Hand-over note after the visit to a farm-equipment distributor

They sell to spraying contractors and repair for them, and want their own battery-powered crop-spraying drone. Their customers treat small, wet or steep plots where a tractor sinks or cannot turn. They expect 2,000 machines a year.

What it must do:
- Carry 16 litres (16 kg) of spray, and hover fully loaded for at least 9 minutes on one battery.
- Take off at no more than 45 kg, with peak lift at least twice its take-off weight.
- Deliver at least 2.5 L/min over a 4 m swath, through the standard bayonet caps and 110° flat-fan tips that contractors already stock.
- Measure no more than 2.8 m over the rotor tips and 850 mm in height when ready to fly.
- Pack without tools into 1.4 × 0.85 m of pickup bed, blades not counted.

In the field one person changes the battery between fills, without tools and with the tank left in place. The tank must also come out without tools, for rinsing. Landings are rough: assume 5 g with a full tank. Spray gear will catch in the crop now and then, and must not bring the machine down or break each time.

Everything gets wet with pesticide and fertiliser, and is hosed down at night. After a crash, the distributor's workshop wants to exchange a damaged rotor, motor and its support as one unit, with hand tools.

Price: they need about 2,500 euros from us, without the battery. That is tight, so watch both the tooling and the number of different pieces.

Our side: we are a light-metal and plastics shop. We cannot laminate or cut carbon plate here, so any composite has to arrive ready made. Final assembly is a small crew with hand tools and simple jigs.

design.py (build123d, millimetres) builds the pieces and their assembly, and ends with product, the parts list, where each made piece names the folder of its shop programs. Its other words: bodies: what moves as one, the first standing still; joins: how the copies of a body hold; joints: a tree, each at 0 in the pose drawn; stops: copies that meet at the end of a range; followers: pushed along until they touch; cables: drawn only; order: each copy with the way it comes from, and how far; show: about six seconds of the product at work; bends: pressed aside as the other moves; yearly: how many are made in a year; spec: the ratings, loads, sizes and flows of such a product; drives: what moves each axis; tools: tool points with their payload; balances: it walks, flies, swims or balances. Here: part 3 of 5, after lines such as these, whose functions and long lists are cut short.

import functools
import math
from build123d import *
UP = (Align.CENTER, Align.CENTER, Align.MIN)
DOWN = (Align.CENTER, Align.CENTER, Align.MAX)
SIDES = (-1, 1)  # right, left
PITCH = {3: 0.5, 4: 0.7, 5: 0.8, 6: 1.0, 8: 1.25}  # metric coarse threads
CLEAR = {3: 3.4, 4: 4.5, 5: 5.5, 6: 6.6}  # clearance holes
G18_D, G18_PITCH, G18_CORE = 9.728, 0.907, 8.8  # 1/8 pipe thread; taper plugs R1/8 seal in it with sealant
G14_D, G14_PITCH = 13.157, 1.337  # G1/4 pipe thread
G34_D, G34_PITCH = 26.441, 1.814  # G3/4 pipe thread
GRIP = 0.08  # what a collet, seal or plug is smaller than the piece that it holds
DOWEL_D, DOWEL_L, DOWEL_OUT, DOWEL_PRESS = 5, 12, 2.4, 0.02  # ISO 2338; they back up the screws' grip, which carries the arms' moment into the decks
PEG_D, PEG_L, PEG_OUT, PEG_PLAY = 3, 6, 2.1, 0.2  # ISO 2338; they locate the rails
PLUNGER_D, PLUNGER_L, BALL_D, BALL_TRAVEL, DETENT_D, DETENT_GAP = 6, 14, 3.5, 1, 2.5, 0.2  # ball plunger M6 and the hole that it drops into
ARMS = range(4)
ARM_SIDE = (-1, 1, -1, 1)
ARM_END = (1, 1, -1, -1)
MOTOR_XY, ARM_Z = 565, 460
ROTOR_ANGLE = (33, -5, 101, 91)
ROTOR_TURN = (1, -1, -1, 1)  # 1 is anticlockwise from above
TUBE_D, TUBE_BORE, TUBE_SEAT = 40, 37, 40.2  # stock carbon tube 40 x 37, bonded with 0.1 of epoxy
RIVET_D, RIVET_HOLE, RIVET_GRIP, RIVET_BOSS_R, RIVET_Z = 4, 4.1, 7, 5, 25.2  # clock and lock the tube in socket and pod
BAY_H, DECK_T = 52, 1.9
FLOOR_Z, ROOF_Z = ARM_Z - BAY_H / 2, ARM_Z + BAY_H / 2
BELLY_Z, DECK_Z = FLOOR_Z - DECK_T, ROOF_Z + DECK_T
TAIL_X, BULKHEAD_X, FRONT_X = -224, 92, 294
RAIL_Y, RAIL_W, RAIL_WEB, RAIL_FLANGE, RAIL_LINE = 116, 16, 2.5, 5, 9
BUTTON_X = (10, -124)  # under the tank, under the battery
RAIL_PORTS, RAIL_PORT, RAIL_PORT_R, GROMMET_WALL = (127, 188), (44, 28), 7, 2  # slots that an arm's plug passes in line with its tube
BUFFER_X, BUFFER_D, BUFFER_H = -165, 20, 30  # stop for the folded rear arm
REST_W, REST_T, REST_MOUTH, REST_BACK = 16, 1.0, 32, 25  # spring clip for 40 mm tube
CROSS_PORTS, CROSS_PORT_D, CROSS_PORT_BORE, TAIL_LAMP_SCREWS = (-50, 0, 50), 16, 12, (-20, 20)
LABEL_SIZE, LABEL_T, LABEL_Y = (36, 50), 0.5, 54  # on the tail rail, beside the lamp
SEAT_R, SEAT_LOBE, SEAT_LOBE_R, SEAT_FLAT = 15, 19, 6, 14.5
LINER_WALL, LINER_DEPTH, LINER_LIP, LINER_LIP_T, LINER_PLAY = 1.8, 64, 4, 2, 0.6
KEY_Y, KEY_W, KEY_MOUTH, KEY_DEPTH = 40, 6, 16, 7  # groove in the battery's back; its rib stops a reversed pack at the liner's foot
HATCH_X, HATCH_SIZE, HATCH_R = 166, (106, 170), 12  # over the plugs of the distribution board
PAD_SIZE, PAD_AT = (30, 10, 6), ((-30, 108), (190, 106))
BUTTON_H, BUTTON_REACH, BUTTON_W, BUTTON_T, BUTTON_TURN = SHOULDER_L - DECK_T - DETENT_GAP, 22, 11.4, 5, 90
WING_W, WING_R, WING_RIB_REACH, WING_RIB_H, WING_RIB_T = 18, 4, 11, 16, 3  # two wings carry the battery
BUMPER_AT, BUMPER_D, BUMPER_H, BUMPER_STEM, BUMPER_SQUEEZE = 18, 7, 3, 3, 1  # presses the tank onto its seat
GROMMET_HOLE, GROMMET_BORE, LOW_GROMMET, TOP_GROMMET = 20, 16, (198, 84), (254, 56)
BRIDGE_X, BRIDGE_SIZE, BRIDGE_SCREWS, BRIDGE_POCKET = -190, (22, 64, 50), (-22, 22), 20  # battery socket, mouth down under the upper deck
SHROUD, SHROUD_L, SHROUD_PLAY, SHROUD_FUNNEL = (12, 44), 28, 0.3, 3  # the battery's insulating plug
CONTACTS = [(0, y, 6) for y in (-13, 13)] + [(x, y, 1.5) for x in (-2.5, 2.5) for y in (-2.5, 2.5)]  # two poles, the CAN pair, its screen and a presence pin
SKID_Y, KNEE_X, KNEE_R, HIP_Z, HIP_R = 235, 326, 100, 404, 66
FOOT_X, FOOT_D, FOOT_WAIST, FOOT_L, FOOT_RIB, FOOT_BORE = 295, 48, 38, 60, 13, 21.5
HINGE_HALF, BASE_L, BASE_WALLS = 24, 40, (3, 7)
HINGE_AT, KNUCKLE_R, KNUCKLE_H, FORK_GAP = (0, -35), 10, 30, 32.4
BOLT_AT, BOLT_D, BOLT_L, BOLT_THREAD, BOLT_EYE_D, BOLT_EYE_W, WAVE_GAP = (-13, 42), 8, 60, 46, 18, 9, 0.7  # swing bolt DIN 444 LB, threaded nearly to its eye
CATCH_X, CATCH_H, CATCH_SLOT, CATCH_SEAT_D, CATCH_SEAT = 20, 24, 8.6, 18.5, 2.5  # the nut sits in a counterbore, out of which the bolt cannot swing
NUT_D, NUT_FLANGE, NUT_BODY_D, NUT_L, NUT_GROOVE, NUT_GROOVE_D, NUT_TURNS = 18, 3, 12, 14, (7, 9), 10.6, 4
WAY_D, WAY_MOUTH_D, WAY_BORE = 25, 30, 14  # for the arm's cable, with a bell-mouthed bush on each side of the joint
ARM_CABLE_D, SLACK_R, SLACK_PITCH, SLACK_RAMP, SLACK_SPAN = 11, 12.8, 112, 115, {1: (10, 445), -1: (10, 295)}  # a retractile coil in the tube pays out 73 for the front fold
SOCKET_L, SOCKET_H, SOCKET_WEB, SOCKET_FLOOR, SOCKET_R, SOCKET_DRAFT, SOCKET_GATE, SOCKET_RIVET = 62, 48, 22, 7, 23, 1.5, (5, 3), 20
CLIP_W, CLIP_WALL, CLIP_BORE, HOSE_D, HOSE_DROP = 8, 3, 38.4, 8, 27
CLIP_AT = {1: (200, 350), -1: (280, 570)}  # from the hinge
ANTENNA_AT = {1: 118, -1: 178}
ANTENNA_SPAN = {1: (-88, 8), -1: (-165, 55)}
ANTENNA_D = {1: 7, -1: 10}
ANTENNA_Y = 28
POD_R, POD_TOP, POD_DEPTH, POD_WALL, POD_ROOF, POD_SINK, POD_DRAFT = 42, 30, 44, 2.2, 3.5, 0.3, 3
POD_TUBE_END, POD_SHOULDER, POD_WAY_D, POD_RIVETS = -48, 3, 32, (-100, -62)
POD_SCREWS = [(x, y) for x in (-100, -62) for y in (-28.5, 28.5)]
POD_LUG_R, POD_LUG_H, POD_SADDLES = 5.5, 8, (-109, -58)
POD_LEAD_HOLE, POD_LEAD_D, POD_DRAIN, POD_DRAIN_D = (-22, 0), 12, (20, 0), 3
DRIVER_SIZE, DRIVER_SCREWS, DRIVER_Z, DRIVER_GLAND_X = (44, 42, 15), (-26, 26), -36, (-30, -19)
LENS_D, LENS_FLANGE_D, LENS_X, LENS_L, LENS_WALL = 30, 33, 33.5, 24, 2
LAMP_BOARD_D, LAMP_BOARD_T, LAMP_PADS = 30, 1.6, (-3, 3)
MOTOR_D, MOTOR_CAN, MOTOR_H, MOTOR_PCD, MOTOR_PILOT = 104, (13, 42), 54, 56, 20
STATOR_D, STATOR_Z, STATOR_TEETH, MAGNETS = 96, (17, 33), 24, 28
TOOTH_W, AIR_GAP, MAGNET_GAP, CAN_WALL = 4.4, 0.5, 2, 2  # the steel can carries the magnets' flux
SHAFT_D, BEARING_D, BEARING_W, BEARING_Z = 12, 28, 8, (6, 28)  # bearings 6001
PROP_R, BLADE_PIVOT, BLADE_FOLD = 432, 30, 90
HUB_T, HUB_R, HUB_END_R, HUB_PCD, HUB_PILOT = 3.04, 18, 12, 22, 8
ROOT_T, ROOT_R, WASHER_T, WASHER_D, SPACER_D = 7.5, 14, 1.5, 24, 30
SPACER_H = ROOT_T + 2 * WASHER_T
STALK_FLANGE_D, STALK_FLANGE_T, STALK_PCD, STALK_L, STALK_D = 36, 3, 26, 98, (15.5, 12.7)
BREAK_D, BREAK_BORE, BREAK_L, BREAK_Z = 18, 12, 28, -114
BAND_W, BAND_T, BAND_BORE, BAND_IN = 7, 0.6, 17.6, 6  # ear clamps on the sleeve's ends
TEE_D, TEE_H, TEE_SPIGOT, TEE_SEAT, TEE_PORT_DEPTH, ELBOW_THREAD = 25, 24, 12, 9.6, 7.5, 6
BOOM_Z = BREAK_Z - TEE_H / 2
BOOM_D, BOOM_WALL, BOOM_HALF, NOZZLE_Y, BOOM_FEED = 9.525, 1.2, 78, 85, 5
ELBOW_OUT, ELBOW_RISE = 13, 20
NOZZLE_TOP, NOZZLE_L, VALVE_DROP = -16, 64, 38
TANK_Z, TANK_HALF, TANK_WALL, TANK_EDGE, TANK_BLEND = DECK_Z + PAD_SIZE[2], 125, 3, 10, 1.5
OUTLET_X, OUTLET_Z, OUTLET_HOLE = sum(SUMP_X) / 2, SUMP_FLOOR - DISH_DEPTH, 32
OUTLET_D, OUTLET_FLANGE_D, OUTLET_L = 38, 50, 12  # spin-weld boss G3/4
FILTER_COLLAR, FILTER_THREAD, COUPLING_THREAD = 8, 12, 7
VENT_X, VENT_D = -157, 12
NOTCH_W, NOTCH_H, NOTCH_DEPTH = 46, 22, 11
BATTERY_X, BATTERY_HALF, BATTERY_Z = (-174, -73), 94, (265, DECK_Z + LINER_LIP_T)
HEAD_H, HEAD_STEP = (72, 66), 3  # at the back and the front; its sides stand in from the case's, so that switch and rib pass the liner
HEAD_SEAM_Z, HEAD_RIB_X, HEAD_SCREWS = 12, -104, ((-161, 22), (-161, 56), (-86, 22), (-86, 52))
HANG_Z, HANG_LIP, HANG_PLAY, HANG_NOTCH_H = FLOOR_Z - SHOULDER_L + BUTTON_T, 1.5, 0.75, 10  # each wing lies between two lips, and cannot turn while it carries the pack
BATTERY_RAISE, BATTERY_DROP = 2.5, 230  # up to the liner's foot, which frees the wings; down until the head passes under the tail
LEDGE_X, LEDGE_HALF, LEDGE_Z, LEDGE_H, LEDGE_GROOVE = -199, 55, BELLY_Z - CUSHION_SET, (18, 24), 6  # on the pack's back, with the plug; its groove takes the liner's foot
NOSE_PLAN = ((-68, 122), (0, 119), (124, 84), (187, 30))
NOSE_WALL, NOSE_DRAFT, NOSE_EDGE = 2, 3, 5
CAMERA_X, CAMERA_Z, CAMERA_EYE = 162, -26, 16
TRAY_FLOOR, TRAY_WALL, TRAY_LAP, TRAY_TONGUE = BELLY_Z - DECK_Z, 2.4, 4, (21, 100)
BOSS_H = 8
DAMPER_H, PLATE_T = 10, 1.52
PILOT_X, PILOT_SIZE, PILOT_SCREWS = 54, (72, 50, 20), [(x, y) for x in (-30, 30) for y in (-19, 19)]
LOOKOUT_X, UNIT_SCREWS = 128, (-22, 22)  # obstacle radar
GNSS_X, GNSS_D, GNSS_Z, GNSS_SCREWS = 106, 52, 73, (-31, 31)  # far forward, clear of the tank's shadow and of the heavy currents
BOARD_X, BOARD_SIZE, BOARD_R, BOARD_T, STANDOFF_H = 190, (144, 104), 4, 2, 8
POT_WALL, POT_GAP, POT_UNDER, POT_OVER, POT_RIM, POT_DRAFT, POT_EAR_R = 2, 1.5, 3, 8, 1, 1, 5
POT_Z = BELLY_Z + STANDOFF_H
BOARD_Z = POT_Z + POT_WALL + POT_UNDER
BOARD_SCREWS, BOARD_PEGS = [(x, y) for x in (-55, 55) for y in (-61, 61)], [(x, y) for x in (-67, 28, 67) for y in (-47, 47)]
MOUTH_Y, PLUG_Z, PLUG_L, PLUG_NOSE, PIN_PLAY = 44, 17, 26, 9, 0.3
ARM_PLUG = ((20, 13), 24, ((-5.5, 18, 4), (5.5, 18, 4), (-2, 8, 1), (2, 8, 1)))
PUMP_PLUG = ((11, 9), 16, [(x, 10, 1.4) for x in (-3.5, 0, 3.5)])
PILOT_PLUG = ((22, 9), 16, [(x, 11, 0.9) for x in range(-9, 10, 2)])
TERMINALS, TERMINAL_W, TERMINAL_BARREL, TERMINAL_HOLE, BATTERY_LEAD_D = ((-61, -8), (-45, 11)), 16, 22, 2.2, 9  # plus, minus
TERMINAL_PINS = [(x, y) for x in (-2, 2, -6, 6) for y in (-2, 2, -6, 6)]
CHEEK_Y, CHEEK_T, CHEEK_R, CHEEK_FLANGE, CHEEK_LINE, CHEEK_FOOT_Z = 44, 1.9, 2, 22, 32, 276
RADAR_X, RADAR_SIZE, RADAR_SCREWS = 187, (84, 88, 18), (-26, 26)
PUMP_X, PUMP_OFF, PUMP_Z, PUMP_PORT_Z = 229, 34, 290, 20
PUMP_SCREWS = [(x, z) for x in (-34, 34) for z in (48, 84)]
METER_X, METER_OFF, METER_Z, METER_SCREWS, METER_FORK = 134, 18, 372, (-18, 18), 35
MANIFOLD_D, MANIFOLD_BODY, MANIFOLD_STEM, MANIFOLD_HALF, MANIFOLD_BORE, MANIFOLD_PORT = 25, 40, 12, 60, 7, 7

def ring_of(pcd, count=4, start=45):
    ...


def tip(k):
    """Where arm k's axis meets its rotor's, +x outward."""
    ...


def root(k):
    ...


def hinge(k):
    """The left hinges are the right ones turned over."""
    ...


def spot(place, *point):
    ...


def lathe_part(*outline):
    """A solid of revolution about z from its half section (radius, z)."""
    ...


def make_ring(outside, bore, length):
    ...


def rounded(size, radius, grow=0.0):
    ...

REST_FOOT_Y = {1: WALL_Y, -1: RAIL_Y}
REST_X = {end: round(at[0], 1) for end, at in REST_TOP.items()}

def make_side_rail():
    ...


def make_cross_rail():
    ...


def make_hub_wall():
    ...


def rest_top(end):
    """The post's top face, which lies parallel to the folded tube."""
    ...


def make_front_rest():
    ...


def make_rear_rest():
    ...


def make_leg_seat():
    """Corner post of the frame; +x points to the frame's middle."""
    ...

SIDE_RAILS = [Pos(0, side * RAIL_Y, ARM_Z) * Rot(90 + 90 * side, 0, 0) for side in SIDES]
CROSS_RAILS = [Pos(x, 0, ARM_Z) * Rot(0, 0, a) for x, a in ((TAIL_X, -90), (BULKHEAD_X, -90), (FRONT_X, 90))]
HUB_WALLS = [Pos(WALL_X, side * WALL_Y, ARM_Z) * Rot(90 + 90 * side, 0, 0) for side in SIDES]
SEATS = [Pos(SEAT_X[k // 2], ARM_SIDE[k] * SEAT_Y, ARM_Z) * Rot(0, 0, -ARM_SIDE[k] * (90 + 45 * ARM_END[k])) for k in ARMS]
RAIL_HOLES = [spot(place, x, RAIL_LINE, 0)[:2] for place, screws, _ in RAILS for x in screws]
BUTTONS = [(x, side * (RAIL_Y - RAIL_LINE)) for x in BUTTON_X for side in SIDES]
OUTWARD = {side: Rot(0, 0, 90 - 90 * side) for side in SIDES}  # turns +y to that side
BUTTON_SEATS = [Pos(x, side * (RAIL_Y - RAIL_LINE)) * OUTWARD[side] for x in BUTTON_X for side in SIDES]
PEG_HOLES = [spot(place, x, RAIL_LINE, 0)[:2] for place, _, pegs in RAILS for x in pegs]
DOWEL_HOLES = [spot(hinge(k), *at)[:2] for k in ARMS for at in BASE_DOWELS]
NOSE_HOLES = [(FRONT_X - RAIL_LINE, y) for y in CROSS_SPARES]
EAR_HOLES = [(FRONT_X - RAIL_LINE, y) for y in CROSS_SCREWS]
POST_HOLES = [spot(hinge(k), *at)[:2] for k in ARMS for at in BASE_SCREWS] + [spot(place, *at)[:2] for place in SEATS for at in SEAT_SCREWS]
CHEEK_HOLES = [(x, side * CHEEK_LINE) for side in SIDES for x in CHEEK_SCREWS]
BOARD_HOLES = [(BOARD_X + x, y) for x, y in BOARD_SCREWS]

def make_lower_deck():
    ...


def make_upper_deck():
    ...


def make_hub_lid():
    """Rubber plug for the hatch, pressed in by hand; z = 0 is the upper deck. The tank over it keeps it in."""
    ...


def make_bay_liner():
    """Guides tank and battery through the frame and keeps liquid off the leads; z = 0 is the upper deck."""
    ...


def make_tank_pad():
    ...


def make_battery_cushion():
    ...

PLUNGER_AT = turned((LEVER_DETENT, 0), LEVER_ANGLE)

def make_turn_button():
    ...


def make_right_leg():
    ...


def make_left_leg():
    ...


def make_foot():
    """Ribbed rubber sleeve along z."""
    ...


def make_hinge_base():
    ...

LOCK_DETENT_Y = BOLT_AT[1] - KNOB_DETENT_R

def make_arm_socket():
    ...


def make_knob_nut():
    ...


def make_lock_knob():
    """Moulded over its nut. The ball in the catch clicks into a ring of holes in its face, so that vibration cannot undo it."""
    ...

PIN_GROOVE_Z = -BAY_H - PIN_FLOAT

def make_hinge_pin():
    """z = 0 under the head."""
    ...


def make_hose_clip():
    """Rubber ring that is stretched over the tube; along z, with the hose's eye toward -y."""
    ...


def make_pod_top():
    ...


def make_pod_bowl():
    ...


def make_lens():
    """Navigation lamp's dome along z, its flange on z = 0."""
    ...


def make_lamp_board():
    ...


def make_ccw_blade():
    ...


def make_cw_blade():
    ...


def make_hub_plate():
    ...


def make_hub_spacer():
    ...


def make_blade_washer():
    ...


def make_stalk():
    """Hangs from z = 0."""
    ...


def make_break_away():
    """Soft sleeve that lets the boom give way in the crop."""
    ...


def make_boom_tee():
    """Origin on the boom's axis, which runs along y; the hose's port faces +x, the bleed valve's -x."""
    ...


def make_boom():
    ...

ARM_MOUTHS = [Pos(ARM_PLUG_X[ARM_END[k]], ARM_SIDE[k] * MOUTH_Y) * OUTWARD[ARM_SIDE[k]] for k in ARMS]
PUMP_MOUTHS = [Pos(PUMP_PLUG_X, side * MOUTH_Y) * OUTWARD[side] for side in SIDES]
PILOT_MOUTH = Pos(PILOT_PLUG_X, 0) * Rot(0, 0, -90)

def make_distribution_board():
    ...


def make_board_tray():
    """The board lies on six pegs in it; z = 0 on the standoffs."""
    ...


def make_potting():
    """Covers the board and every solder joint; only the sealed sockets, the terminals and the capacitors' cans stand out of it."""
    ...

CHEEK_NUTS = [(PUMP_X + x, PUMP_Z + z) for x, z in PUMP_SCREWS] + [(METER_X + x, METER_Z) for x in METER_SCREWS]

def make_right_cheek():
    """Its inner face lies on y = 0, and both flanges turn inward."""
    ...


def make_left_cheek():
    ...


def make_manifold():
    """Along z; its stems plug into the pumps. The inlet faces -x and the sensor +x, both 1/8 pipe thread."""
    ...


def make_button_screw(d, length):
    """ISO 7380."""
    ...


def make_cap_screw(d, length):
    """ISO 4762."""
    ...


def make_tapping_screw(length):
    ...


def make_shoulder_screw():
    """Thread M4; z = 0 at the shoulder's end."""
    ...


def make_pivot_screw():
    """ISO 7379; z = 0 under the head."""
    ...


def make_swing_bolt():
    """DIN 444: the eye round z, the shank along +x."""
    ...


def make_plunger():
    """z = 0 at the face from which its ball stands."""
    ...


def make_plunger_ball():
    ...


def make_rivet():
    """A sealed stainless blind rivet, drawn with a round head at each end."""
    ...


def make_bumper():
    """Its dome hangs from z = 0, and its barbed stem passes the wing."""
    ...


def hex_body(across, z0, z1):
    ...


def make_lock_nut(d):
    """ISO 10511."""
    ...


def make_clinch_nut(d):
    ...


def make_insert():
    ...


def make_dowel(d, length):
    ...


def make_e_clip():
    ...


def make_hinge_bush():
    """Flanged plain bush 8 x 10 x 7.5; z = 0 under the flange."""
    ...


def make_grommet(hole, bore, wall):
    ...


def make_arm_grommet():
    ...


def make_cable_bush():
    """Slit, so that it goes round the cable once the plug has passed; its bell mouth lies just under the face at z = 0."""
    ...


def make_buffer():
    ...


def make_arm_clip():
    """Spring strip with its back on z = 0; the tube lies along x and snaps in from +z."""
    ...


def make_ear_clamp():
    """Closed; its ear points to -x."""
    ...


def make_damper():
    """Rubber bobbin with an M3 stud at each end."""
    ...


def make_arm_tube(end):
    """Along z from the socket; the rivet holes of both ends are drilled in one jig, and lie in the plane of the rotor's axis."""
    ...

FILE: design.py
# ---- Bought units

def make_motor_base():
    foot, seat = MOTOR_D / 2 - 2, BEARING_D / 2
    with BuildPart() as base:
        add(lathe_part((MOTOR_PILOT / 2 - 1.5, -2), (MOTOR_PILOT / 2, -2), (MOTOR_PILOT / 2, 0), (POD_R - 5, 0), (foot, 8), (foot, MOTOR_CAN[0] - 1), (foot - 2, MOTOR_CAN[0] - 1), (foot - 2, 9), (POD_R - 6, 7),
                       (seat + 3, 7), (seat + 3, BEARING_Z[1] + BEARING_W), (seat, BEARING_Z[1] + BEARING_W), (seat, BEARING_Z[1]), (seat - 2, BEARING_Z[1]), (seat - 2, BEARING_Z[0] + BEARING_W),
                       (seat, BEARING_Z[0] + BEARING_W), (seat, 1.5), (MOTOR_PILOT / 2 - 1.5, 1.5)))
        with Locations(*ring_of(MOTOR_PCD)):
            Cylinder(2, 7, align=UP, mode=Mode.SUBTRACT)
        with Locations(POD_LEAD_HOLE):
            Cylinder(4.8, 7, align=UP, mode=Mode.SUBTRACT)
    return base.part


def make_motor_stator():
    with BuildPart() as stator:
        with BuildSketch(Plane.XY.offset(STATOR_Z[0])):
            Circle(STATOR_D / 2)
            Circle(STATOR_D / 2 - 1.5, mode=Mode.SUBTRACT)
            with PolarLocations(STATOR_D / 2, STATOR_TEETH, start_angle=180 / STATOR_TEETH):
                Rectangle(6, 2.4, mode=Mode.SUBTRACT)
            with PolarLocations(STATOR_D / 2 - 8, STATOR_TEETH):
                Rectangle(14, TOOTH_W)
            Circle(STATOR_D / 2 - 14)
            Circle(STATOR_D / 2 - 18, mode=Mode.SUBTRACT)
            Circle(BEARING_D / 2 + 6)
            with PolarLocations(BEARING_D / 2 + 11, 6):
                Rectangle(13, 3)
            Circle(BEARING_D / 2 + 3, mode=Mode.SUBTRACT)
        extrude(amount=STATOR_Z[1] - STATOR_Z[0])
    return stator.part


def make_motor_winding():
    """A coil on each tooth, joined by the phase ring underneath."""
    with BuildPart() as winding:
        with BuildSketch(Plane.YZ.offset(STATOR_D / 2 - 13.5)):
            with Locations((0, sum(STATOR_Z) / 2)):
                RectangleRounded(8.4, STATOR_Z[1] - STATOR_Z[0] + 5, 2.5)
                Rectangle(TOOTH_W, STATOR_Z[1] - STATOR_Z[0], mode=Mode.SUBTRACT)
        coil = extrude(amount=11.5, mode=Mode.PRIVATE)
        with PolarLocations(0, STATOR_TEETH):
            add(coil)
        with Locations((0, 0, STATOR_Z[0] - 3.5)):
            add(make_ring(STATOR_D - 18, STATOR_D - 24, 2))
    return winding.part


def make_motor_bell():
    """Can, top, propeller boss with its pilot, and shaft with the collar that holds it against lift."""
    r, shaft, (low, top) = MOTOR_D / 2, SHAFT_D / 2, MOTOR_CAN
    with BuildPart() as bell:
        add(lathe_part((0, 3), (shaft + 2, 3), (shaft + 2, BEARING_Z[0]), (shaft, BEARING_Z[0]), (shaft, BEARING_Z[1] + BEARING_W), (shaft + 2, BEARING_Z[1] + BEARING_W), (shaft + 2, top - 3), (r - 3, top - 3),
                       (r - CAN_WALL, top - 5), (r - CAN_WALL, low), (r, low), (r, top - 4), (r - 4, top), (HUB_R + 2, top), (HUB_R - 1, top + 3), (HUB_R - 1, MOTOR_H), (HUB_PILOT / 2, MOTOR_H),
                       (HUB_PILOT / 2, MOTOR_H + 6), (HUB_PILOT / 2 - 1, MOTOR_H + 7), (0, MOTOR_H + 7)))
        with Locations(*[(*at, MOTOR_H) for at in ring_of(HUB_PCD)]):
            Cylinder(2, 11, align=DOWN, mode=Mode.SUBTRACT)
    return bell.part


def make_motor_magnets():
    with BuildPart() as magnets:
        with BuildSketch(Plane.XY.offset(STATOR_Z[0])):
            Circle(MOTOR_D / 2 - CAN_WALL)
            Circle(STATOR_D / 2 + AIR_GAP, mode=Mode.SUBTRACT)
            with PolarLocations(STATOR_D / 2, MAGNETS):
                Rectangle(3.6, MAGNET_GAP, mode=Mode.SUBTRACT)
        extrude(amount=STATOR_Z[1] - STATOR_Z[0])
    return magnets.part


def make_unit(size, ears=(), ear=2.0, hole=CLEAR[3], radius=3):
    """A potted case that stands on z = 0, with screw ears."""
    with BuildPart() as unit:
        with BuildSketch():
            RectangleRounded(*size[:2], radius)
        extrude(amount=size[2])
        chamfer(unit.edges().group_by(Axis.Z)[-1], 1)
        if ears:
            with BuildSketch():
                SlotCenterToCenter(ears[1] - ears[0], 8, rotation=90)
            extrude(amount=ear)
            with Locations(*[(0, y) for y in ears]):
                Hole(hole / 2)
    return unit.part


def make_speed_controller():
    """The arm's cable enters a gland on the tube's axis."""
    with BuildPart() as unit:
        add(make_unit(DRIVER_SIZE, DRIVER_SCREWS))
        with BuildSketch(Plane.YZ.offset(DRIVER_GLAND_X[0])):
            SlotCenterPoint((0, -DRIVER_Z - 9), (0, -DRIVER_Z), ARM_CABLE_D + 3)
        extrude(amount=DRIVER_GLAND_X[1] - DRIVER_GLAND_X[0])
    return unit.part


def make_flight_controller():
    with BuildPart() as unit:
        add(make_unit(PILOT_SIZE))
        with Locations(*[(*at, 8) for at in PILOT_SCREWS]):
            Cylinder(1.5, 8, align=DOWN, mode=Mode.SUBTRACT)
        with Locations((0, 0, PILOT_SIZE[2])):
            Box(26, 26, 3, align=UP)  # inertial sensors and barometer
    return unit.part


def make_camera():
    with BuildPart() as camera:
        high = CAMERA_Z - TRAY_FLOOR - BOSS_H
        add(make_unit((20, 30, high + 11), UNIT_SCREWS, hole=3.2))
        with Locations(Plane.YZ.offset(10) * Pos(0, high)):
            Cylinder(7, 12, align=UP)
    return camera.part


def make_obstacle_radar():
    with BuildPart() as radar:
        add(make_unit((14, 32, 40), UNIT_SCREWS, hole=3.2))
        with Locations((0, 0, 35)):
            add(make_unit((14, 34, 36)))
    return radar.part


def make_gnss():
    """Satellite receiver and compass on their mast."""
    with BuildPart() as gnss:
        add(make_unit((14, 20, 8), GNSS_SCREWS, hole=3.2))
        r = GNSS_D / 2
        add(lathe_part((0, 0), (4, 0), (4, GNSS_Z), (r - 2, GNSS_Z), (r, GNSS_Z + 2), (r, GNSS_Z + 9), (r - 6, GNSS_Z + 14), (0, GNSS_Z + 14)))
    return gnss.part


RADAR_HOLES = [(x, side * CHEEK_LINE) for side in SIDES for x in RADAR_SCREWS]


def make_terrain_radar():
    """Looks along +z."""
    with BuildPart() as radar:
        add(make_unit(RADAR_SIZE, radius=8))
        with Locations(*[(*at, RADAR_SIZE[2]) for at in RADAR_HOLES]):
            CounterBoreHole(CLEAR[3] / 2, 3.5, RADAR_SIZE[2] - 4)
    return radar.part


def make_tail_lamp():
    with BuildPart() as lamp:
        add(make_unit((18, 30, 8), TAIL_LAMP_SCREWS))
        with Locations((5, 0, 8)):
            Box(3.2, 9, 5, align=DOWN, mode=Mode.SUBTRACT)  # USB-C
    return lamp.part


def make_tail_label():
    with BuildPart() as label:
        extrude(rounded(LABEL_SIZE, 3), amount=LABEL_T)
    return label.part


def make_antenna(end):
    """Rod antenna beside the tube on its own clamp; the tube runs along x."""
    with BuildPart() as antenna:
        with BuildSketch(Plane.YZ):
            Circle(TUBE_D / 2 + 2.5)
            with Locations((ANTENNA_Y / 2 + 6, 0)):
                Rectangle(ANTENNA_Y - 12, 16)
            Circle(TUBE_D / 2, mode=Mode.SUBTRACT)
        extrude(amount=7, both=True)
        with Locations((0, ANTENNA_Y, ANTENNA_SPAN[end][0])):
            Cylinder(ANTENNA_D[end] / 2, ANTENNA_SPAN[end][1] - ANTENNA_SPAN[end][0], align=UP)
        with Locations((0, ANTENNA_Y, 0)):
            Cylinder(7.5, 24)
    return antenna.part


def make_battery_case():
    """z = 0 under the head. It hangs by its notches; the plug's live sleeves lie deep in an insulating shroud."""
    depth, length = BATTERY_Z[1] - BATTERY_Z[0], BATTERY_X[1] - BATTERY_X[0]
    back, top, stop = BATTERY_X[0], LEDGE_Z - BATTERY_Z[1], -LINER_LIP_T - LINER_DEPTH - BATTERY_RAISE
    with BuildPart() as case:
        with BuildSketch():
            with Locations((sum(BATTERY_X) / 2, 0)):
                RectangleRounded(length, 2 * BATTERY_HALF, 9)
        extrude(amount=-depth)
        fillet(case.edges().group_by(Axis.Z)[0], 5)
        chamfer(case.edges().group_by(Axis.Z)[-1], HEAD_STEP)
        with Locations(*[(BUTTON_X[1], side * BATTERY_HALF, HANG_Z - HANG_NOTCH_H - BATTERY_Z[1]) for side in SIDES]):
            for wide, high in ((NOTCH_W, HANG_NOTCH_H - HANG_LIP), (WING_W + 2 * HANG_PLAY, HANG_NOTCH_H)):
                Box(wide, 2 * NOTCH_DEPTH + 2, high, align=UP, mode=Mode.SUBTRACT)
        with Locations(*[(BUTTON_X[1] + x, side * BATTERY_HALF, 14 - depth) for side in SIDES for x in (-26, 0, 26)]):
            Box(5, 3, 120, align=UP, mode=Mode.SUBTRACT)
        with Locations((back, KEY_Y)):
            Box(2 * KEY_DEPTH, KEY_W, depth, align=DOWN, mode=Mode.SUBTRACT)
        with BuildSketch(Plane.XZ):
            Polygon((back, stop), (back - LEDGE_GROOVE, stop), (back - LEDGE_GROOVE, top), (LEDGE_X, top), (LEDGE_X, top - LEDGE_H[0]), (back, top - LEDGE_H[1]), align=None)
        extrude(amount=LEDGE_HALF, both=True)
        extrude(Pos(BRIDGE_X, 0, top) * rounded(SHROUD, 3), amount=SHROUD_L)
        chamfer(case.edges(Select.LAST).group_by(Axis.Z)[-1], 1)
        for x, y, d in CONTACTS:
            with Locations((BRIDGE_X + x, y, top + SHROUD_L)):
                Cylinder(d / 2, BRIDGE_POCKET, align=DOWN, mode=Mode.SUBTRACT)
    return case.part


def make_battery_head():
    """Holds the management board, the switch and the handle. It lies within the case's outline, and its chamfers lead the pack into the liner."""
    (back, front), middle, half = BATTERY_X, sum(BATTERY_X) / 2, BATTERY_HALF - HEAD_STEP
    with BuildPart() as head:
        with BuildSketch(Plane.XZ):
            Polygon((back, 0), (front, 0), (front, HEAD_H[1]), (back, HEAD_H[0]), align=None)
        extrude(amount=half, both=True)
        chamfer([e for e in head.edges() if e.center().Z > 1], 7)
        with Locations(*[(middle + x, 0, 44) for x in (-24, 24)]):
            Box(28, 110, 40, align=UP, mode=Mode.SUBTRACT)
        with Locations((middle, 0, 44)):
            Box(30, 110, 14, align=UP, mode=Mode.SUBTRACT)
        for side in SIDES:
            with Locations(Pos(BUTTON_X[1] - 16, side * half, 36) * Rot(-side * 90, 0, 0)):
                Cone(17, 15, HEAD_STEP, align=UP)  # switch and gauge
            with BuildSketch(Plane((HEAD_RIB_X, side * half, 35), x_dir=(1, 0, 0), z_dir=(0, side, 0))):
                Rectangle(12, 42)
            extrude(amount=HEAD_STEP, taper=45)
            with Locations(*[Pos(x, side * half, z) * Rot(-side * 90, 0, 0) for x, z in HEAD_SCREWS]):
                Cylinder(3.5, 2, align=DOWN, mode=Mode.SUBTRACT)
                with Locations((0, 0, -2)):
                    add(make_button_screw(3, 6))
        with BuildSketch(Plane.XY.offset(HEAD_SEAM_Z)):  # seam of the head's two shells
            with Locations((middle, 0)):
                Rectangle(200, 250)
                RectangleRounded(front - back - 2, 2 * (half - 1), 12, mode=Mode.SUBTRACT)
        extrude(amount=1, mode=Mode.SUBTRACT)
        with BuildSketch(Plane.YZ.offset(back)):  # leads the liner's key into the case's groove
            with Locations((KEY_Y, 0)):
                Polygon((-KEY_W / 2, 0), (KEY_W / 2, 0), (KEY_MOUTH / 2, HEAD_H[0]), (-KEY_MOUTH / 2, HEAD_H[0]), align=None)
        extrude(amount=KEY_DEPTH, mode=Mode.SUBTRACT)
    return head.part

def make_battery_socket():
    with BuildPart() as socket:
        add(make_unit(BRIDGE_SIZE))
        mouth = Pos(0, 0, BRIDGE_SIZE[2] - SHROUD_FUNNEL) * rounded(SHROUD, 3, SHROUD_PLAY)
        extrude(mouth, amount=SHROUD_FUNNEL, taper=-45, mode=Mode.SUBTRACT)
        extrude(mouth, amount=SHROUD_FUNNEL - BRIDGE_POCKET, mode=Mode.SUBTRACT)
        for x, y, d in CONTACTS:
            with Locations((x, y, BRIDGE_SIZE[2] - BRIDGE_POCKET)):
                Cylinder(d / 2, BRIDGE_POCKET - SHROUD_FUNNEL - 2, align=UP)
        with Locations(*[(0, y) for y in BRIDGE_SCREWS]):
            Cylinder(2, 9, align=UP, mode=Mode.SUBTRACT)
    return socket.part


def make_board_socket(section, depth, pins):
    """Sealed, keyed socket on a pedestal that stands out of the potting; its mouth faces +y at y = 0."""
    wide, high = section
    with BuildPart() as socket:
        Box(wide + 2, depth, PLUG_Z + high / 2 + 1, align=(Align.CENTER, Align.MAX, Align.MIN))
        for x, back, hole in pins:
            with Locations((x, -back)):
                Cylinder((hole - PIN_PLAY) / 2, BOARD_T + 1, align=DOWN)
        extrude(plug_nose(wide - 2, high - 2), amount=-PLUG_NOSE - 0.5, mode=Mode.SUBTRACT)
    return socket.part


def plug_nose(wide, high):
    """Two cut corners let it in one way only."""
    with BuildSketch(Plane.XZ) as nose:
        with Locations((0, PLUG_Z)):
            Rectangle(wide, high)
        chamfer(nose.vertices().group_by(Axis.X)[-1], 2)
    return Pos(0, -PLUG_NOSE - 0.5) * nose.sketch


def make_board_plug(section, *_):
    """Moulded onto its cable, with a thumb latch on top."""
    wide, high = section
    with BuildPart() as plug:
        extrude(Plane.XZ * Pos(0, PLUG_Z) * rounded(section, 3), amount=-PLUG_L)
        extrude(Pos(0, 0.5) * plug_nose(wide - 2 + GRIP / 2, high - 2 + GRIP / 2), amount=-PLUG_NOSE)
        with Locations((0, 1, PLUG_Z + high / 2)):
            Box(6, 12, 1.5, align=(Align.CENTER, Align.MIN, Align.MIN))
    return plug.part


def make_terminal():
    """Insulated terminal on a field of pins, with the battery lead crimped and sealed in its barrel, which points to -y."""
    with BuildPart() as terminal:
        Box(TERMINAL_W, TERMINAL_W, PLUG_Z, align=UP)
        with Locations(Pos(0, TERMINAL_W / 2, PLUG_Z) * Rot(90, 0, 0)):
            Cylinder(BATTERY_LEAD_D / 2 + 2, TERMINAL_BARREL, align=UP)
        with Locations(*TERMINAL_PINS):
            Cylinder((TERMINAL_HOLE - PIN_PLAY) / 2, BOARD_T + 1, align=DOWN)
    return terminal.part


PUMP_H = 100


def make_pump_case():
    """Head at the bottom, crank case, stator stub; foot and inlet toward -y, outlet toward +y."""
    with BuildPart() as pump:
        with BuildSketch():
            RectangleRounded(58, 58, 10)
        extrude(amount=36)
        with BuildSketch(Plane.XY.offset(36)):
            RectangleRounded(50, 52, 8)
        extrude(amount=PUMP_H - 36)
        with Locations((0, -PUMP_OFF, 66)):
            Box(78, 3, 46, align=(Align.CENTER, Align.MIN, Align.CENTER))
            Box(40, 10, 46, align=(Align.CENTER, Align.MIN, Align.CENTER))
        with Locations(Plane.XZ * Pos(0, PUMP_PORT_Z)):
            Cylinder(10, 2 * PUMP_OFF - 2)
        with Locations(*[(*at, 0) for at in ring_of(60)]):
            Cylinder(2.75, 3, align=DOWN)  # the head's screws
        with Locations((0, 0, PUMP_H)):
            Cylinder(23, 14, align=UP)
        with Locations((0, 0, 44)):
            Cylinder(4.03, 80, align=UP, mode=Mode.SUBTRACT)
            Cylinder(13, 14, align=UP, mode=Mode.SUBTRACT)
        with Locations(Plane.XZ * Pos(0, PUMP_PORT_Z)):
            Hole(MANIFOLD_BORE / 2)
            with Locations((0, 0, PUMP_OFF)):
                Cylinder((MANIFOLD_STEM - GRIP) / 2, MANIFOLD_HALF - CHEEK_Y - CHEEK_T + 1, align=DOWN, mode=Mode.SUBTRACT)
            with Locations((0, 0, -PUMP_OFF)):
                Cylinder(G18_D / 2, 9, align=UP, mode=Mode.SUBTRACT)
        with Locations(*[Plane.XZ * Pos(x, z) for x, z in PUMP_SCREWS]):
            Hole(CLEAR[3] / 2)
    return pump.part


def make_pump_rotor():
    """Outrunner can, shaft and eccentric."""
    with BuildPart() as rotor:
        add(lathe_part((0, 44.1), (4, 44.1), (4, PUMP_H + 15), (24, PUMP_H + 15), (24, PUMP_H + 1), (28, PUMP_H + 1), (28, PUMP_H + 17), (25, PUMP_H + 20), (0, PUMP_H + 20)))
        with Locations((1.5, 0, 44.1)):
            Cylinder(10, 13.8, align=UP)
        with Locations(*[(*at, PUMP_H + 20) for at in ring_of(32, 6)]):
            Hole(3, 1.5)
    return rotor.part


METER_PORT_Z, METER_PORT_OUT = 30, 22


def make_flow_meter():
    """Inlet below; two outlets on top, which fork toward +y."""
    with BuildPart() as meter:
        add(lathe_part((0, -32), (7.5, -32), (7.5, -18), (13, -15), (13, 15), (9, 19), (9, METER_PORT_Z + 8), (0, METER_PORT_Z + 8)))
        with Locations((0, -METER_OFF, 0)):
            Box(44, 3, 14, align=(Align.CENTER, Align.MIN, Align.CENTER))
            Box(18, 10, 14, align=(Align.CENTER, Align.MIN, Align.CENTER))
        for hand in SIDES:
            with Locations(Pos(0, 0, METER_PORT_Z) * Rot(0, 0, hand * METER_FORK) * Rot(-90, 0, 0)):
                Cylinder(7, METER_PORT_OUT, align=UP)
        for hand in SIDES:
            with Locations(Pos(0, 0, METER_PORT_Z) * Rot(0, 0, hand * METER_FORK) * Rot(-90, 0, 0)):
                Cylinder(3, METER_PORT_OUT, align=UP, mode=Mode.SUBTRACT)
        with Locations((0, 0, -32)):
            Cylinder(3.2, 35 + METER_PORT_Z, align=UP, mode=Mode.SUBTRACT)
        with Locations(*[Plane.XZ * Pos(x, 0) for x in METER_SCREWS]):
            Hole(CLEAR[3] / 2)
    return meter.part


def make_elbow(thread, length, hose):
    """Push-in elbow: its thread points to -z, its mouth to +x."""
    r = hose / 2 + 3
    with BuildPart() as elbow:
        Cylinder(thread / 2, length, align=DOWN)
        add(hex_body(thread + 3, 0, 4))
        Cylinder(r - 0.5, ELBOW_OUT, align=UP)
        with Locations((0, 0, ELBOW_OUT)):
            Sphere(r - 0.2)
            with Locations(Rot(0, 90, 0)):
                Cylinder(r, ELBOW_RISE, align=UP)
                Cylinder(hose / 2 - 1, ELBOW_RISE, align=UP, mode=Mode.SUBTRACT)
        with Locations((0, 0, -length)):
            Cylinder(hose / 2 - 1.5, length + ELBOW_OUT + 2, align=UP, mode=Mode.SUBTRACT)
    return elbow.part


def make_port_piece(length, bore):
    """A straight push-in fitting or, without a bore, the empty sensor; R1/8 toward -z."""
    with BuildPart() as piece:
        Cylinder(G18_D / 2, MANIFOLD_PORT, align=DOWN)
        add(hex_body(14, 0, 6))
        Cylinder(7, length, align=UP)
        if bore:
            Hole(bore / 2)
    return piece.part


def make_bleed_valve():
    """Lets the air out of pump and hoses when its cap is eased; R1/8 toward -z. Drawn shut."""
    with BuildPart() as valve:
        Cylinder(G18_D / 2, ELBOW_THREAD, align=DOWN)
        add(hex_body(12, 0, 4))
        Cylinder(5, 13, align=UP)
        with Locations((0, 0, -ELBOW_THREAD)):
            Cylinder(2, ELBOW_THREAD + 5, align=UP, mode=Mode.SUBTRACT)
    return valve.part


def make_boom_elbow():
    """Compression elbow. Origin where boom and nozzle axes meet; the boom comes from -y, the stem points down."""
    reach = NOZZLE_Y - BOOM_HALF
    with BuildPart() as elbow:
        Sphere(7.8)
        with Locations(Rot(90, 0, 0)):
            Cylinder(7, reach + 14, align=UP)
            add(hex_body(16, reach + 3, reach + 14))
        Cylinder(7, -NOZZLE_TOP, align=DOWN)
        Cylinder(G18_D / 2, 6 - NOZZLE_TOP, align=DOWN)
        with Locations(Rot(90, 0, 0)):
            Cylinder(3.2, reach, align=UP, mode=Mode.SUBTRACT)
            with Locations((0, 0, reach)):
                Cylinder((BOOM_D - GRIP) / 2, 14, align=UP, mode=Mode.SUBTRACT)
        with Locations((0, 0, 2)):
            Cylinder(2.8, 8 - NOZZLE_TOP, align=DOWN, mode=Mode.SUBTRACT)
    return elbow.part


def make_nozzle_body():
    """Hangs from z = 0; its anti-drip valve points to +x."""
    with BuildPart() as body:
        add(lathe_part((0, 0), (8, 0), (8, 10 - NOZZLE_L), (9, 9 - NOZZLE_L), (9, -NOZZLE_L), (0, -NOZZLE_L)))
        with Locations(Pos(0, 0, -VALVE_DROP) * Rot(0, 90, 0)):
            Cylinder(7.5, 16, align=UP)
            with Locations((0, 0, 14)):
                Cylinder(12, 14, align=UP)
                Cone(9, 6, 20, align=UP)
        Hole(2.8)
        Cylinder(G18_D / 2, 7, align=DOWN, mode=Mode.SUBTRACT)
    return body.part


def make_nozzle_cap():
    """Bayonet cap with two wings; z = 0 at the body's end."""
    with BuildPart() as cap:
        add(lathe_part((0, -14), (9, -14), (13, -7), (13, 8), (0, 8)))
        with BuildSketch(Plane.XY.offset(-8)):
            SlotOverall(38, 4)
        extrude(amount=14)
        Cylinder(9 - GRIP / 2, 8, align=UP, mode=Mode.SUBTRACT)
        Cylinder(7.5, 3, align=DOWN, mode=Mode.SUBTRACT)
        Hole(5)
    return cap.part


def make_nozzle_tip():
    with BuildPart() as nozzle:
        add(lathe_part((0.5, -19), (3, -19), (4.9, -16), (4.9, -3), (7.4, -3), (7.4, 0), (2.8, 0), (2.8, -14), (0.5, -16)))
        with Locations((0, 0, -19)):
            Box(1.2, 12, 2, align=UP, mode=Mode.SUBTRACT)  # the slit that spreads the fan
    return nozzle.part


def make_outlet_boss():
    """Spin-weld boss with its pilot in the tank's floor; z = 0 on the weld."""
    r, pilot, flange = OUTLET_D / 2, OUTLET_HOLE / 2, OUTLET_FLANGE_D / 2
    return lathe_part((G34_D / 2, -OUTLET_L), (r, -OUTLET_L), (r, -4), (flange, -4), (flange, 0), (pilot - 0.1, 0), (pilot - 0.6, TANK_WALL), (G34_D / 2, TANK_WALL))


def make_outlet_filter():
    """Plug G3/4 with a mesh thimble on top and a port G1/4 below; z = 0 on its sealing shoulder."""
    with BuildPart() as plug:
        add(hex_body(32, -FILTER_COLLAR, 0))
        add(lathe_part((0, 0), (G34_D / 2, 0), (G34_D / 2, FILTER_THREAD), (11, FILTER_THREAD), (9, 46), (0, 46)))
        add(lathe_part((0, -FILTER_COLLAR), (G14_D / 2, -FILTER_COLLAR), (G14_D / 2, 0), (10, 2), (7.5, 44), (0, 44)), mode=Mode.SUBTRACT)
        with Locations((0, 0, OUTLET_L + 2)), PolarLocations(0, 2, angular_range=180):
            Box(G34_D, 8, 20, align=UP, mode=Mode.SUBTRACT)
    return plug.part


def make_breather():
    with BuildPart() as vent:
        r = VENT_D / 2
        add(lathe_part((4.5, -8), (r - 0.6, -8), (r + 0.4, -TANK_WALL - 0.6), (r + 0.4, -TANK_WALL), (r, -TANK_WALL), (r, 0), (9, 0), (9, 18), (6, 22), (1, 22), (1, 16), (4.5, 16)))
    return vent.part


def make_window():
    with BuildPart() as window:
        Cylinder(CAMERA_EYE / 2 - 0.15, NOSE_WALL, align=UP)
    return window.part


# ---- Places

FLIP = Rot(180, 0, 0)
ALONG_X = Rot(0, 90, 0)
HINGES, ROOTS, TIPS = ([place(k) for k in ARMS] for place in (hinge, root, tip))
PIVOTS = [ROOTS[k] * Pos(HINGE_AT[0], -ARM_SIDE[k] * HINGE_AT[1]) for k in ARMS]
EYES = [ROOTS[k] * Pos(BOLT_AT[0], -ARM_SIDE[k] * BOLT_AT[1]) for k in ARMS]
KNOBS = [place * Pos(CATCH_X - CATCH_SEAT, BOLT_AT[1]) * ALONG_X for place in HINGES]
KNOB_TRAVEL = NUT_TURNS * PITCH[BOLT_D]
LOCK_PLUNGERS = [place * Pos(CATCH_X - CATCH_SEAT + NUT_FLANGE - DETENT_GAP, LOCK_DETENT_Y) * ALONG_X for place in HINGES]
BUTTON_TOPS = [place * Pos(0, 0, BELLY_Z - DETENT_GAP) for place in BUTTON_SEATS]
PLUNGERS = LOCK_PLUNGERS + [place * Pos(*PLUNGER_AT) for place in BUTTON_TOPS]
MOTORS = [place * Pos(0, 0, POD_TOP) for place in TIPS]
ROTORS = [Pos(spot(MOTORS[k], 0, 0, 0)) * Rot(0, 0, ROTOR_ANGLE[k]) for k in ARMS]
PROPS = [place * Pos(0, 0, MOTOR_H) for place in ROTORS]
HUB_H = 2 * HUB_T + SPACER_H
BLADES = [place * Rot(0, 0, a) * Pos(BLADE_PIVOT, 0, HUB_H / 2) for place in PROPS for a in (0, 180)]
STALKS = [place * Pos(0, 0, -POD_DEPTH) for place in TIPS]
BOOMS = [Pos(spot(STALKS[k], 0, 0, BOOM_Z)) * Rot(0, 0, 90 + 90 * ARM_END[k]) for k in ARMS]
BOOM_FEEDS = [place * Location(Plane((TEE_D / 2, 0, 0), x_dir=(0, 0, 1), z_dir=(1, 0, 0))) for place in BOOMS]
NOZZLES = [place * Pos(0, side * NOZZLE_Y, NOZZLE_TOP) for place in BOOMS for side in SIDES]
PUMPS = [Pos(PUMP_X, side * (CHEEK_Y + CHEEK_T + PUMP_OFF), PUMP_Z) * OUTWARD[side] for side in SIDES]
PUMP_ELBOWS = [Location(Plane(spot(place, 0, PUMP_OFF - 1, PUMP_PORT_Z), x_dir=(-1, 0, 0), z_dir=(0, side, 0))) for place, side in zip(PUMPS, SIDES)]
METERS = [Pos(METER_X, side * (CHEEK_Y + CHEEK_T + METER_OFF), METER_Z) * OUTWARD[side] for side in SIDES]
MANIFOLD = Pos(PUMP_X, 0, PUMP_Z + PUMP_PORT_Z)
RADAR = Pos(RADAR_X, 0, CHEEK_FOOT_Z) * FLIP
POT, BOARD = Pos(BOARD_X, 0, POT_Z), Pos(BOARD_X, 0, BOARD_Z + BOARD_T)
ARM_PLUGS, PUMP_PLUGS = [BOARD * mouth for mouth in ARM_MOUTHS], [BOARD * mouth for mouth in PUMP_MOUTHS]
TAIL = Pos(TAIL_X, 0, ARM_Z) * Rot(0, -90, 0)
TANK = Pos(0, 0, TANK_Z)
OUTLET = TANK * Pos(OUTLET_X, 0, OUTLET_Z - OUTLET_L) * FLIP
NOSE = Pos(FRONT_X, 0, DECK_Z)
SHELF = NOSE * Pos(0, 0, TRAY_FLOOR + BOSS_H)
PILOT = SHELF * Pos(PILOT_X, 0, DAMPER_H + PLATE_T)
FACES = (Pos(0, 0, BELLY_Z) * FLIP, Pos(0, 0, DECK_Z))
RAIL_HEADS = [Pos(*at) * FACES[0] for at in RAIL_HOLES] + [Pos(*at) * FACES[1] for at in RAIL_HOLES + NOSE_HOLES if at not in EAR_HOLES]
RESTS = [Location(Plane((REST_X[ARM_END[k]], ARM_SIDE[k] * REST_FOOT_Y[ARM_END[k]], ARM_Z), x_dir=(1, 0, 0), z_dir=(0, ARM_SIDE[k], 0))) for k in ARMS]
REST_TOPS = [RESTS[k] * rest_top(ARM_END[k]) for k in ARMS]
WINDOW = NOSE * Pos(NOSE_PLAN[-1][0], 0, 0) * Rot(0, -NOSE_DRAFT, 0) * Pos(-NOSE_WALL, 0, CAMERA_Z) * ALONG_X

if __name__ == "__main__":
    m3x6, m3x8, m4x8, m4x10 = (make_button_screw(*size) for size in ((3, 6), (3, 8), (4, 8), (4, 10)))
    m5x8, m5x10, m5x35 = (make_button_screw(5, length) for length in (8, 10, 35))
    cap3x8, cap3x10, cap4x10, cap4x16, cap4x25 = (make_cap_screw(*size) for size in ((3, 8), (3, 10), (4, 10), (4, 16), (4, 25)))
    nut3, nut6, nut8, clinch3, clinch4 = make_lock_nut(3), make_lock_nut(6), make_lock_nut(8), make_clinch_nut(3), make_clinch_nut(4)
    short_tapper, long_tapper, shoulder_screw, pivot_screw = make_tapping_screw(9.5), make_tapping_screw(13), make_shoulder_screw(), make_pivot_screw()
    dowel, peg, rivet, wave_washer, washer6 = make_dowel(DOWEL_D, DOWEL_L), make_dowel(PEG_D, PEG_L), make_rivet(), make_ring(16, 8.4, 0.5), make_ring(12, 6.4, 1.6)
    side_rail, cross_rail, hub_wall, leg_seat, foot, pad, button = make_side_rail(), make_cross_rail(), make_hub_wall(), make_leg_seat(), make_foot(), make_tank_pad(), make_turn_button()
    base, socket, pin, clip, swing_bolt, knob_nut, knob = make_hinge_base(), make_arm_socket(), make_hinge_pin(), make_hose_clip(), make_swing_bolt(), make_knob_nut(), make_lock_knob()
    plunger, ball, bumper, bush, cable_bush, e_clip, buffer = make_plunger(), make_plunger_ball(), make_bumper(), make_hinge_bush(), make_cable_bush(), make_e_clip(), make_buffer()
    grommet, rail_grommet, arm_grommet = make_grommet(GROMMET_HOLE, GROMMET_BORE, DECK_T), make_grommet(CROSS_PORT_D, CROSS_PORT_BORE, RAIL_WEB), make_arm_grommet()
    base_grommet = make_grommet(WAY_D, WAY_D - 2 * GROMMET_WALL, BASE_WALLS[0])
    front_rest, rear_rest, arm_clip, ear_clamp, cushion = make_front_rest(), make_rear_rest(), make_arm_clip(), make_ear_clamp(), make_battery_cushion()
    front_tube, rear_tube, short_antenna, long_antenna = make_arm_tube(1), make_arm_tube(-1), make_antenna(1), make_antenna(-1)
    pod_top, pod_bowl, lens, lamp_board, driver = make_pod_top(), make_pod_bowl(), make_lens(), make_lamp_board(), make_speed_controller()
    motor_base, stator, winding, bell, magnets = make_motor_base(), make_motor_stator(), make_motor_winding(), make_motor_bell(), make_motor_magnets()
    outer_ring, inner_ring = make_ring(BEARING_D, 17.2, BEARING_W), make_ring(17.1, SHAFT_D, BEARING_W)
    ccw_blade, cw_blade, hub_plate, spacer, washer = make_ccw_blade(), make_cw_blade(), make_hub_plate(), make_hub_spacer(), make_blade_washer()
    stalk, break_away, tee, boom, elbow, bleed_valve = make_stalk(), make_break_away(), make_boom_tee(), make_boom(), make_elbow(G18_D, ELBOW_THREAD, HOSE_D), make_bleed_valve()
    boom_elbow, nozzle_body, nozzle_cap, nozzle_tip = make_boom_elbow(), make_nozzle_body(), make_nozzle_cap(), make_nozzle_tip()
    pump_case, pump_rotor, meter, damper, insert, standoff = make_pump_case(), make_pump_rotor(), make_flow_meter(), make_damper(), make_insert(), make_ring(4.2, 3, STANDOFF_H)
    arm_outlet, pump_outlet, arm_plug, pump_plug, terminal = make_board_socket(*ARM_PLUG), make_board_socket(*PUMP_PLUG), make_board_plug(*ARM_PLUG), make_board_plug(*PUMP_PLUG), make_terminal()
    assembly = Compound(children=[
        Pos(0, 0, BELLY_Z) * make_lower_deck(),  # Lower deck-1
        Pos(0, 0, ROOF_Z) * make_upper_deck(),  # Upper deck-1
        *[place * side_rail for place in SIDE_RAILS],  # Side rail
        *[place * cross_rail for place in CROSS_RAILS],  # Cross rail
        *[place * hub_wall for place in HUB_WALLS],  # Hub wall
        *[place * leg_seat for place in SEATS],  # Leg seat
        *[Pos(*at, FLOOR_Z - PEG_OUT) * peg for at in PEG_HOLES],  # Rail peg
        *[place * m4x8 for place in RAIL_HEADS],  # Rail screw
        *[Pos(*at) * face * m5x10 for face in FACES for at in POST_HOLES],  # Post screw
        Pos(HATCH_X, 0, DECK_Z) * make_hub_lid(),  # Hub lid-1
        Pos(0, 0, DECK_Z) * make_bay_liner(),  # Bay liner-1
        *[Pos(*at, DECK_Z + LINER_LIP_T) * m4x10 for at in BUTTONS],  # Liner screw
        *[Pos(x, side * y, DECK_Z) * pad for x, y in PAD_AT for side in SIDES],  # Tank pad
        *[place * button for place in BUTTON_TOPS],  # Turn button
        *[place * Pos(0, -BUMPER_AT, -BUTTON_H) * bumper for place in BUTTON_TOPS[:2]],  # Button bumper
        *[Pos(*at, FLOOR_Z) * FLIP * shoulder_screw for at in BUTTONS],  # Shoulder screw
        *[place * Pos(BUFFER_X, 0, 0) * Rot(90, 0, 0) * buffer for place in SIDE_RAILS],  # Arm buffer
        *[place * Pos(BUFFER_X, RAIL_WEB, 0) * Rot(-90, 0, 0) * clinch4 for place in SIDE_RAILS],  # Buffer nut
        *[place * front_rest for place in RESTS[:2]],  # Front rest
        *[place * rear_rest for place in RESTS[2:]],  # Rear rest
        *[place * FLIP * Pos(0, 0, RAIL_WEB) * m5x10 for place in RESTS],  # Rest screw
        *[place * arm_clip for place in REST_TOPS],  # Arm clip
        *[place * Pos(0, 0, REST_T) * m5x8 for place in REST_TOPS],  # Clip screw
        *[place * Pos(x, 0, 0) * Rot(-90, 0, 0) * arm_grommet for place in SIDE_RAILS for x in RAIL_PORTS],  # Arm grommet
        *[Pos(x, side * y, z) * grommet for (x, y), z in ((LOW_GROMMET, BELLY_Z), (TOP_GROMMET, ROOF_Z)) for side in SIDES],  # Grommet
        *[CROSS_RAILS[2] * Pos(x, 0, 0) * Rot(-90, 0, 0) * rail_grommet for x in CROSS_PORTS],  # Rail grommet
        Pos() * make_right_leg(),  # Right leg-1
        Pos() * make_left_leg(),  # Left leg-1
        *[Pos(ARM_END[k] * FOOT_X, ARM_SIDE[k] * SKID_Y, FOOT_D / 2) * ALONG_X * foot for k in ARMS],  # Foot
        *[place * Pos(-SEAT_FLAT, 0, 0) * Rot(0, -90, 0) * m5x35 for place in SEATS],  # Leg screw
        *[place * base for place in HINGES],  # Hinge base
        *[Pos(*at, z) * dowel for at in DOWEL_HOLES for z in (FLOOR_Z - DOWEL_OUT, ROOF_Z + DOWEL_OUT - DOWEL_L)],  # Base dowel
        *[place * Pos(-BASE_L, 0, 0) * ALONG_X * base_grommet for place in ROOTS],  # Base grommet
        *[place * Pos(*BOLT_AT) * swing_bolt for place in HINGES],  # Swing bolt
        *[place * Pos(*BOLT_AT, (BOLT_EYE_W + WAVE_GAP - 0.5) / 2) * wave_washer for place in HINGES],  # Wave washer
        *[place * knob_nut for place in KNOBS],  # Knob nut
        *[place * knob for place in KNOBS],  # Lock knob
        *[place * Pos(0, 0, NUT_L + KNOB_TRAVEL) * nut8 for place in KNOBS],  # Stop nut
        *[place * plunger for place in PLUNGERS],  # Plunger
        *[place * ball for place in PLUNGERS],  # Plunger ball
        *[place * socket for place in HINGES],  # Arm socket
        *[place * Rot(0, a, 0) * cable_bush for place in HINGES for a in (-90, 90)],  # Cable bush
        *[place * turn * Pos(0, 0, KNUCKLE_H / 2) * bush for place in PIVOTS for turn in (Rot(), FLIP)],  # Hinge bush
        *[place * Pos(0, 0, BAY_H / 2) * pin for place in PIVOTS + EYES],  # Hinge pin
        *[places[k] * Pos(0, 0, BAY_H / 2 + PIN_GROOVE_Z - 0.75) * Rot(0, 0, a * ARM_SIDE[k]) * e_clip for places, a in ((PIVOTS, -90), (EYES, 90)) for k in ARMS],  # E-clip
        *[place * turn * Pos(SOCKET_RIVET, 0, RIVET_Z) * rivet for place in ROOTS for turn in (Rot(), FLIP)],  # Socket rivet
        *[place * Pos(SOCKET_FLOOR, 0, 0) * ALONG_X * front_tube for place in ROOTS[:2]],  # Front tube
        *[place * Pos(SOCKET_FLOOR, 0, 0) * ALONG_X * rear_tube for place in ROOTS[2:]],  # Rear tube
        *[ROOTS[k] * Location(Plane.YZ.offset(x)) * clip for k in ARMS for x in CLIP_AT[ARM_END[k]]],  # Hose clip
        *[ROOTS[k] * Pos(ANTENNA_AT[1], 0, 0) * OUTWARD[-ARM_SIDE[k]] * short_antenna for k in (0, 1)],  # Control antenna
        *[ROOTS[k] * Pos(ANTENNA_AT[-1], 0, 0) * OUTWARD[-ARM_SIDE[k]] * long_antenna for k in (2, 3)],  # Link antenna
        *[place * pod_top for place in TIPS],  # Pod top
        *[place * Pos(x, 0, RIVET_Z) * rivet for place in TIPS for x in POD_RIVETS],  # Pod rivet
        *[place * FLIP * pod_bowl for place in TIPS],  # Pod bowl
        *[place * FLIP * Pos(*at, POD_LUG_H) * cap4x16 for place in TIPS for at in POD_SCREWS],  # Pod screw
        *[place * Pos(0, 0, DRIVER_Z) * driver for place in TIPS],  # Speed controller
        *[place * Pos(0, y, DRIVER_Z + 2) * m3x8 for place in TIPS for y in DRIVER_SCREWS],  # Controller screw
        *[place * Pos(LENS_X, 0, 0) * ALONG_X * lens for place in TIPS[:2]],  # Red lens
        *[place * Pos(LENS_X, 0, 0) * ALONG_X * lens for place in TIPS[2:]],  # Green lens
        *[place * Pos(LENS_X - LAMP_BOARD_T, 0, 0) * ALONG_X * lamp_board for place in TIPS],  # Lamp board
        *[place * motor_base for place in MOTORS],  # Motor base
        *[place * stator for place in MOTORS],  # Motor stator
        *[place * winding for place in MOTORS],  # Motor winding
        *[place * Pos(0, 0, z) * outer_ring for place in MOTORS for z in BEARING_Z],  # Motor bearing outer ring
        *[place * Pos(0, 0, z) * inner_ring for place in ROTORS for z in BEARING_Z],  # Motor bearing inner ring
        *[place * bell for place in ROTORS],  # Motor bell
        *[place * magnets for place in ROTORS],  # Motor magnets
        *[place * Pos(*at, -POD_ROOF) * FLIP * cap4x10 for place in MOTORS for at in ring_of(MOTOR_PCD)],  # Motor screw
        *[place * Pos(0, 0, z) * hub_plate for place in PROPS for z in (0, HUB_H - HUB_T)],  # Hub plate
        *[place * Pos(0, 0, HUB_T) * spacer for place in PROPS],  # Hub spacer
        *[BLADES[n] * ccw_blade for n in range(8) if ROTOR_TURN[n // 2] > 0],  # CCW blade
        *[BLADES[n] * cw_blade for n in range(8) if ROTOR_TURN[n // 2] < 0],  # CW blade
        *[place * Pos(0, 0, z) * washer for place in BLADES for z in (-SPACER_H / 2, ROOT_T / 2)],  # Blade washer
        *[place * Pos(0, 0, HUB_H / 2) * pivot_screw for place in BLADES],  # Pivot screw
        *[place * FLIP * Pos(0, 0, HUB_H / 2) * washer6 for place in BLADES],  # Pivot washer
        *[place * FLIP * Pos(0, 0, HUB_H / 2 + 1.6) * nut6 for place in BLADES],  # Pivot nut
        *[place * Pos(*at, HUB_H) * cap4x25 for place in PROPS for at in ring_of(HUB_PCD)],  # Hub screw
        *[place * stalk for place in STALKS],  # Stalk
        *[place * FLIP * Pos(*at, STALK_FLANGE_T) * cap3x10 for place in STALKS for at in ring_of(STALK_PCD)],  # Stalk screw
        *[place * Pos(0, 0, BREAK_Z) * break_away for place in STALKS],  # Break-away sleeve
        *[place * Pos(0, 0, TEE_H / 2 + z) * ear_clamp for place in BOOMS for z in (BAND_IN, BREAK_L - BAND_IN)],  # Ear clamp
        *[place * tee for place in BOOMS],  # Boom tee
        *[place * boom for place in BOOMS],  # Boom
        *[place * elbow for place in BOOM_FEEDS + PUMP_ELBOWS],  # Hose elbow
        *[place * Rot(0, -90, 0) * Pos(0, 0, TEE_D / 2) * bleed_valve for place in BOOMS],  # Bleed valve
        *[place * Pos(0, side * NOZZLE_Y) * OUTWARD[side] * boom_elbow for place in BOOMS for side in SIDES],  # Boom elbow
        *[place * nozzle_body for place in NOZZLES],  # Nozzle body
        *[place * Pos(0, 0, -NOZZLE_L) * nozzle_tip for place in NOZZLES],  # Nozzle tip
        *[place * Pos(0, 0, -NOZZLE_L) * nozzle_cap for place in NOZZLES],  # Nozzle cap
        Pos(0, -CHEEK_Y, 0) * make_right_cheek(),  # Right cheek-1
        Pos(0, CHEEK_Y, 0) * make_left_cheek(),  # Left cheek-1
        *[Pos(*at, FLOOR_Z) * clinch4 for at in CHEEK_HOLES],  # Cheek nut
        *[Pos(*at, BELLY_Z - CHEEK_T) * FLIP * m4x8 for at in CHEEK_HOLES],  # Cheek screw
        *[Pos(x, side * CHEEK_Y, z) * Rot(side * 90, 0, 0) * clinch3 for side in SIDES for x, z in CHEEK_NUTS],  # Pump nut

        *[Pos(RADAR_X + x, y, CHEEK_FOOT_Z + CHEEK_T) * clinch3 for x, y in RADAR_HOLES],  # Radar nut
        *[place * pump_case for place in PUMPS],  # Pump case
        *[place * pump_rotor for place in PUMPS],  # Pump rotor
        *[place * Pos(x, 3 - PUMP_OFF, z) * Rot(-90, 0, 0) * cap3x8 for place in PUMPS for x, z in PUMP_SCREWS],  # Pump screw
        *[place * meter for place in METERS],  # Flow meter
        *[place * Pos(x, 3 - METER_OFF, 0) * Rot(-90, 0, 0) * cap3x8 for place in METERS for x in METER_SCREWS],  # Meter screw
        MANIFOLD * Rot(90, 0, 0) * make_manifold(),  # Manifold-1
        MANIFOLD * Rot(0, -90, 0) * Pos(0, 0, MANIFOLD_D / 2) * make_port_piece(20, MANIFOLD_BORE),  # Suction fitting-1
        MANIFOLD * ALONG_X * Pos(0, 0, MANIFOLD_D / 2) * make_port_piece(12, 0),  # Empty sensor-1
        RADAR * make_terrain_radar(),  # Terrain radar-1
        *[RADAR * Pos(*at, 4) * cap3x8 for at in RADAR_HOLES],  # Radar screw
        *[Pos(*at, BELLY_Z) * standoff for at in BOARD_HOLES],  # Standoff
        POT * make_board_tray(),  # Board tray-1
        BOARD * Pos(0, 0, -BOARD_T) * make_distribution_board(),  # Distribution board-1
        POT * make_potting(),  # Potting-1
        *[POT * Pos(*at, POT_WALL) * m3x6 for at in BOARD_SCREWS],  # Board screw
        *[BOARD * Pos(*at) * terminal for at in TERMINALS],  # Battery terminal
        *[place * arm_outlet for place in ARM_PLUGS],  # Motor outlet
        *[place * arm_plug for place in ARM_PLUGS],  # Motor plug
        *[place * pump_outlet for place in PUMP_PLUGS],  # Pump outlet
        *[place * pump_plug for place in PUMP_PLUGS],  # Pump plug
        BOARD * PILOT_MOUTH * make_board_socket(*PILOT_PLUG),  # Pilot outlet-1
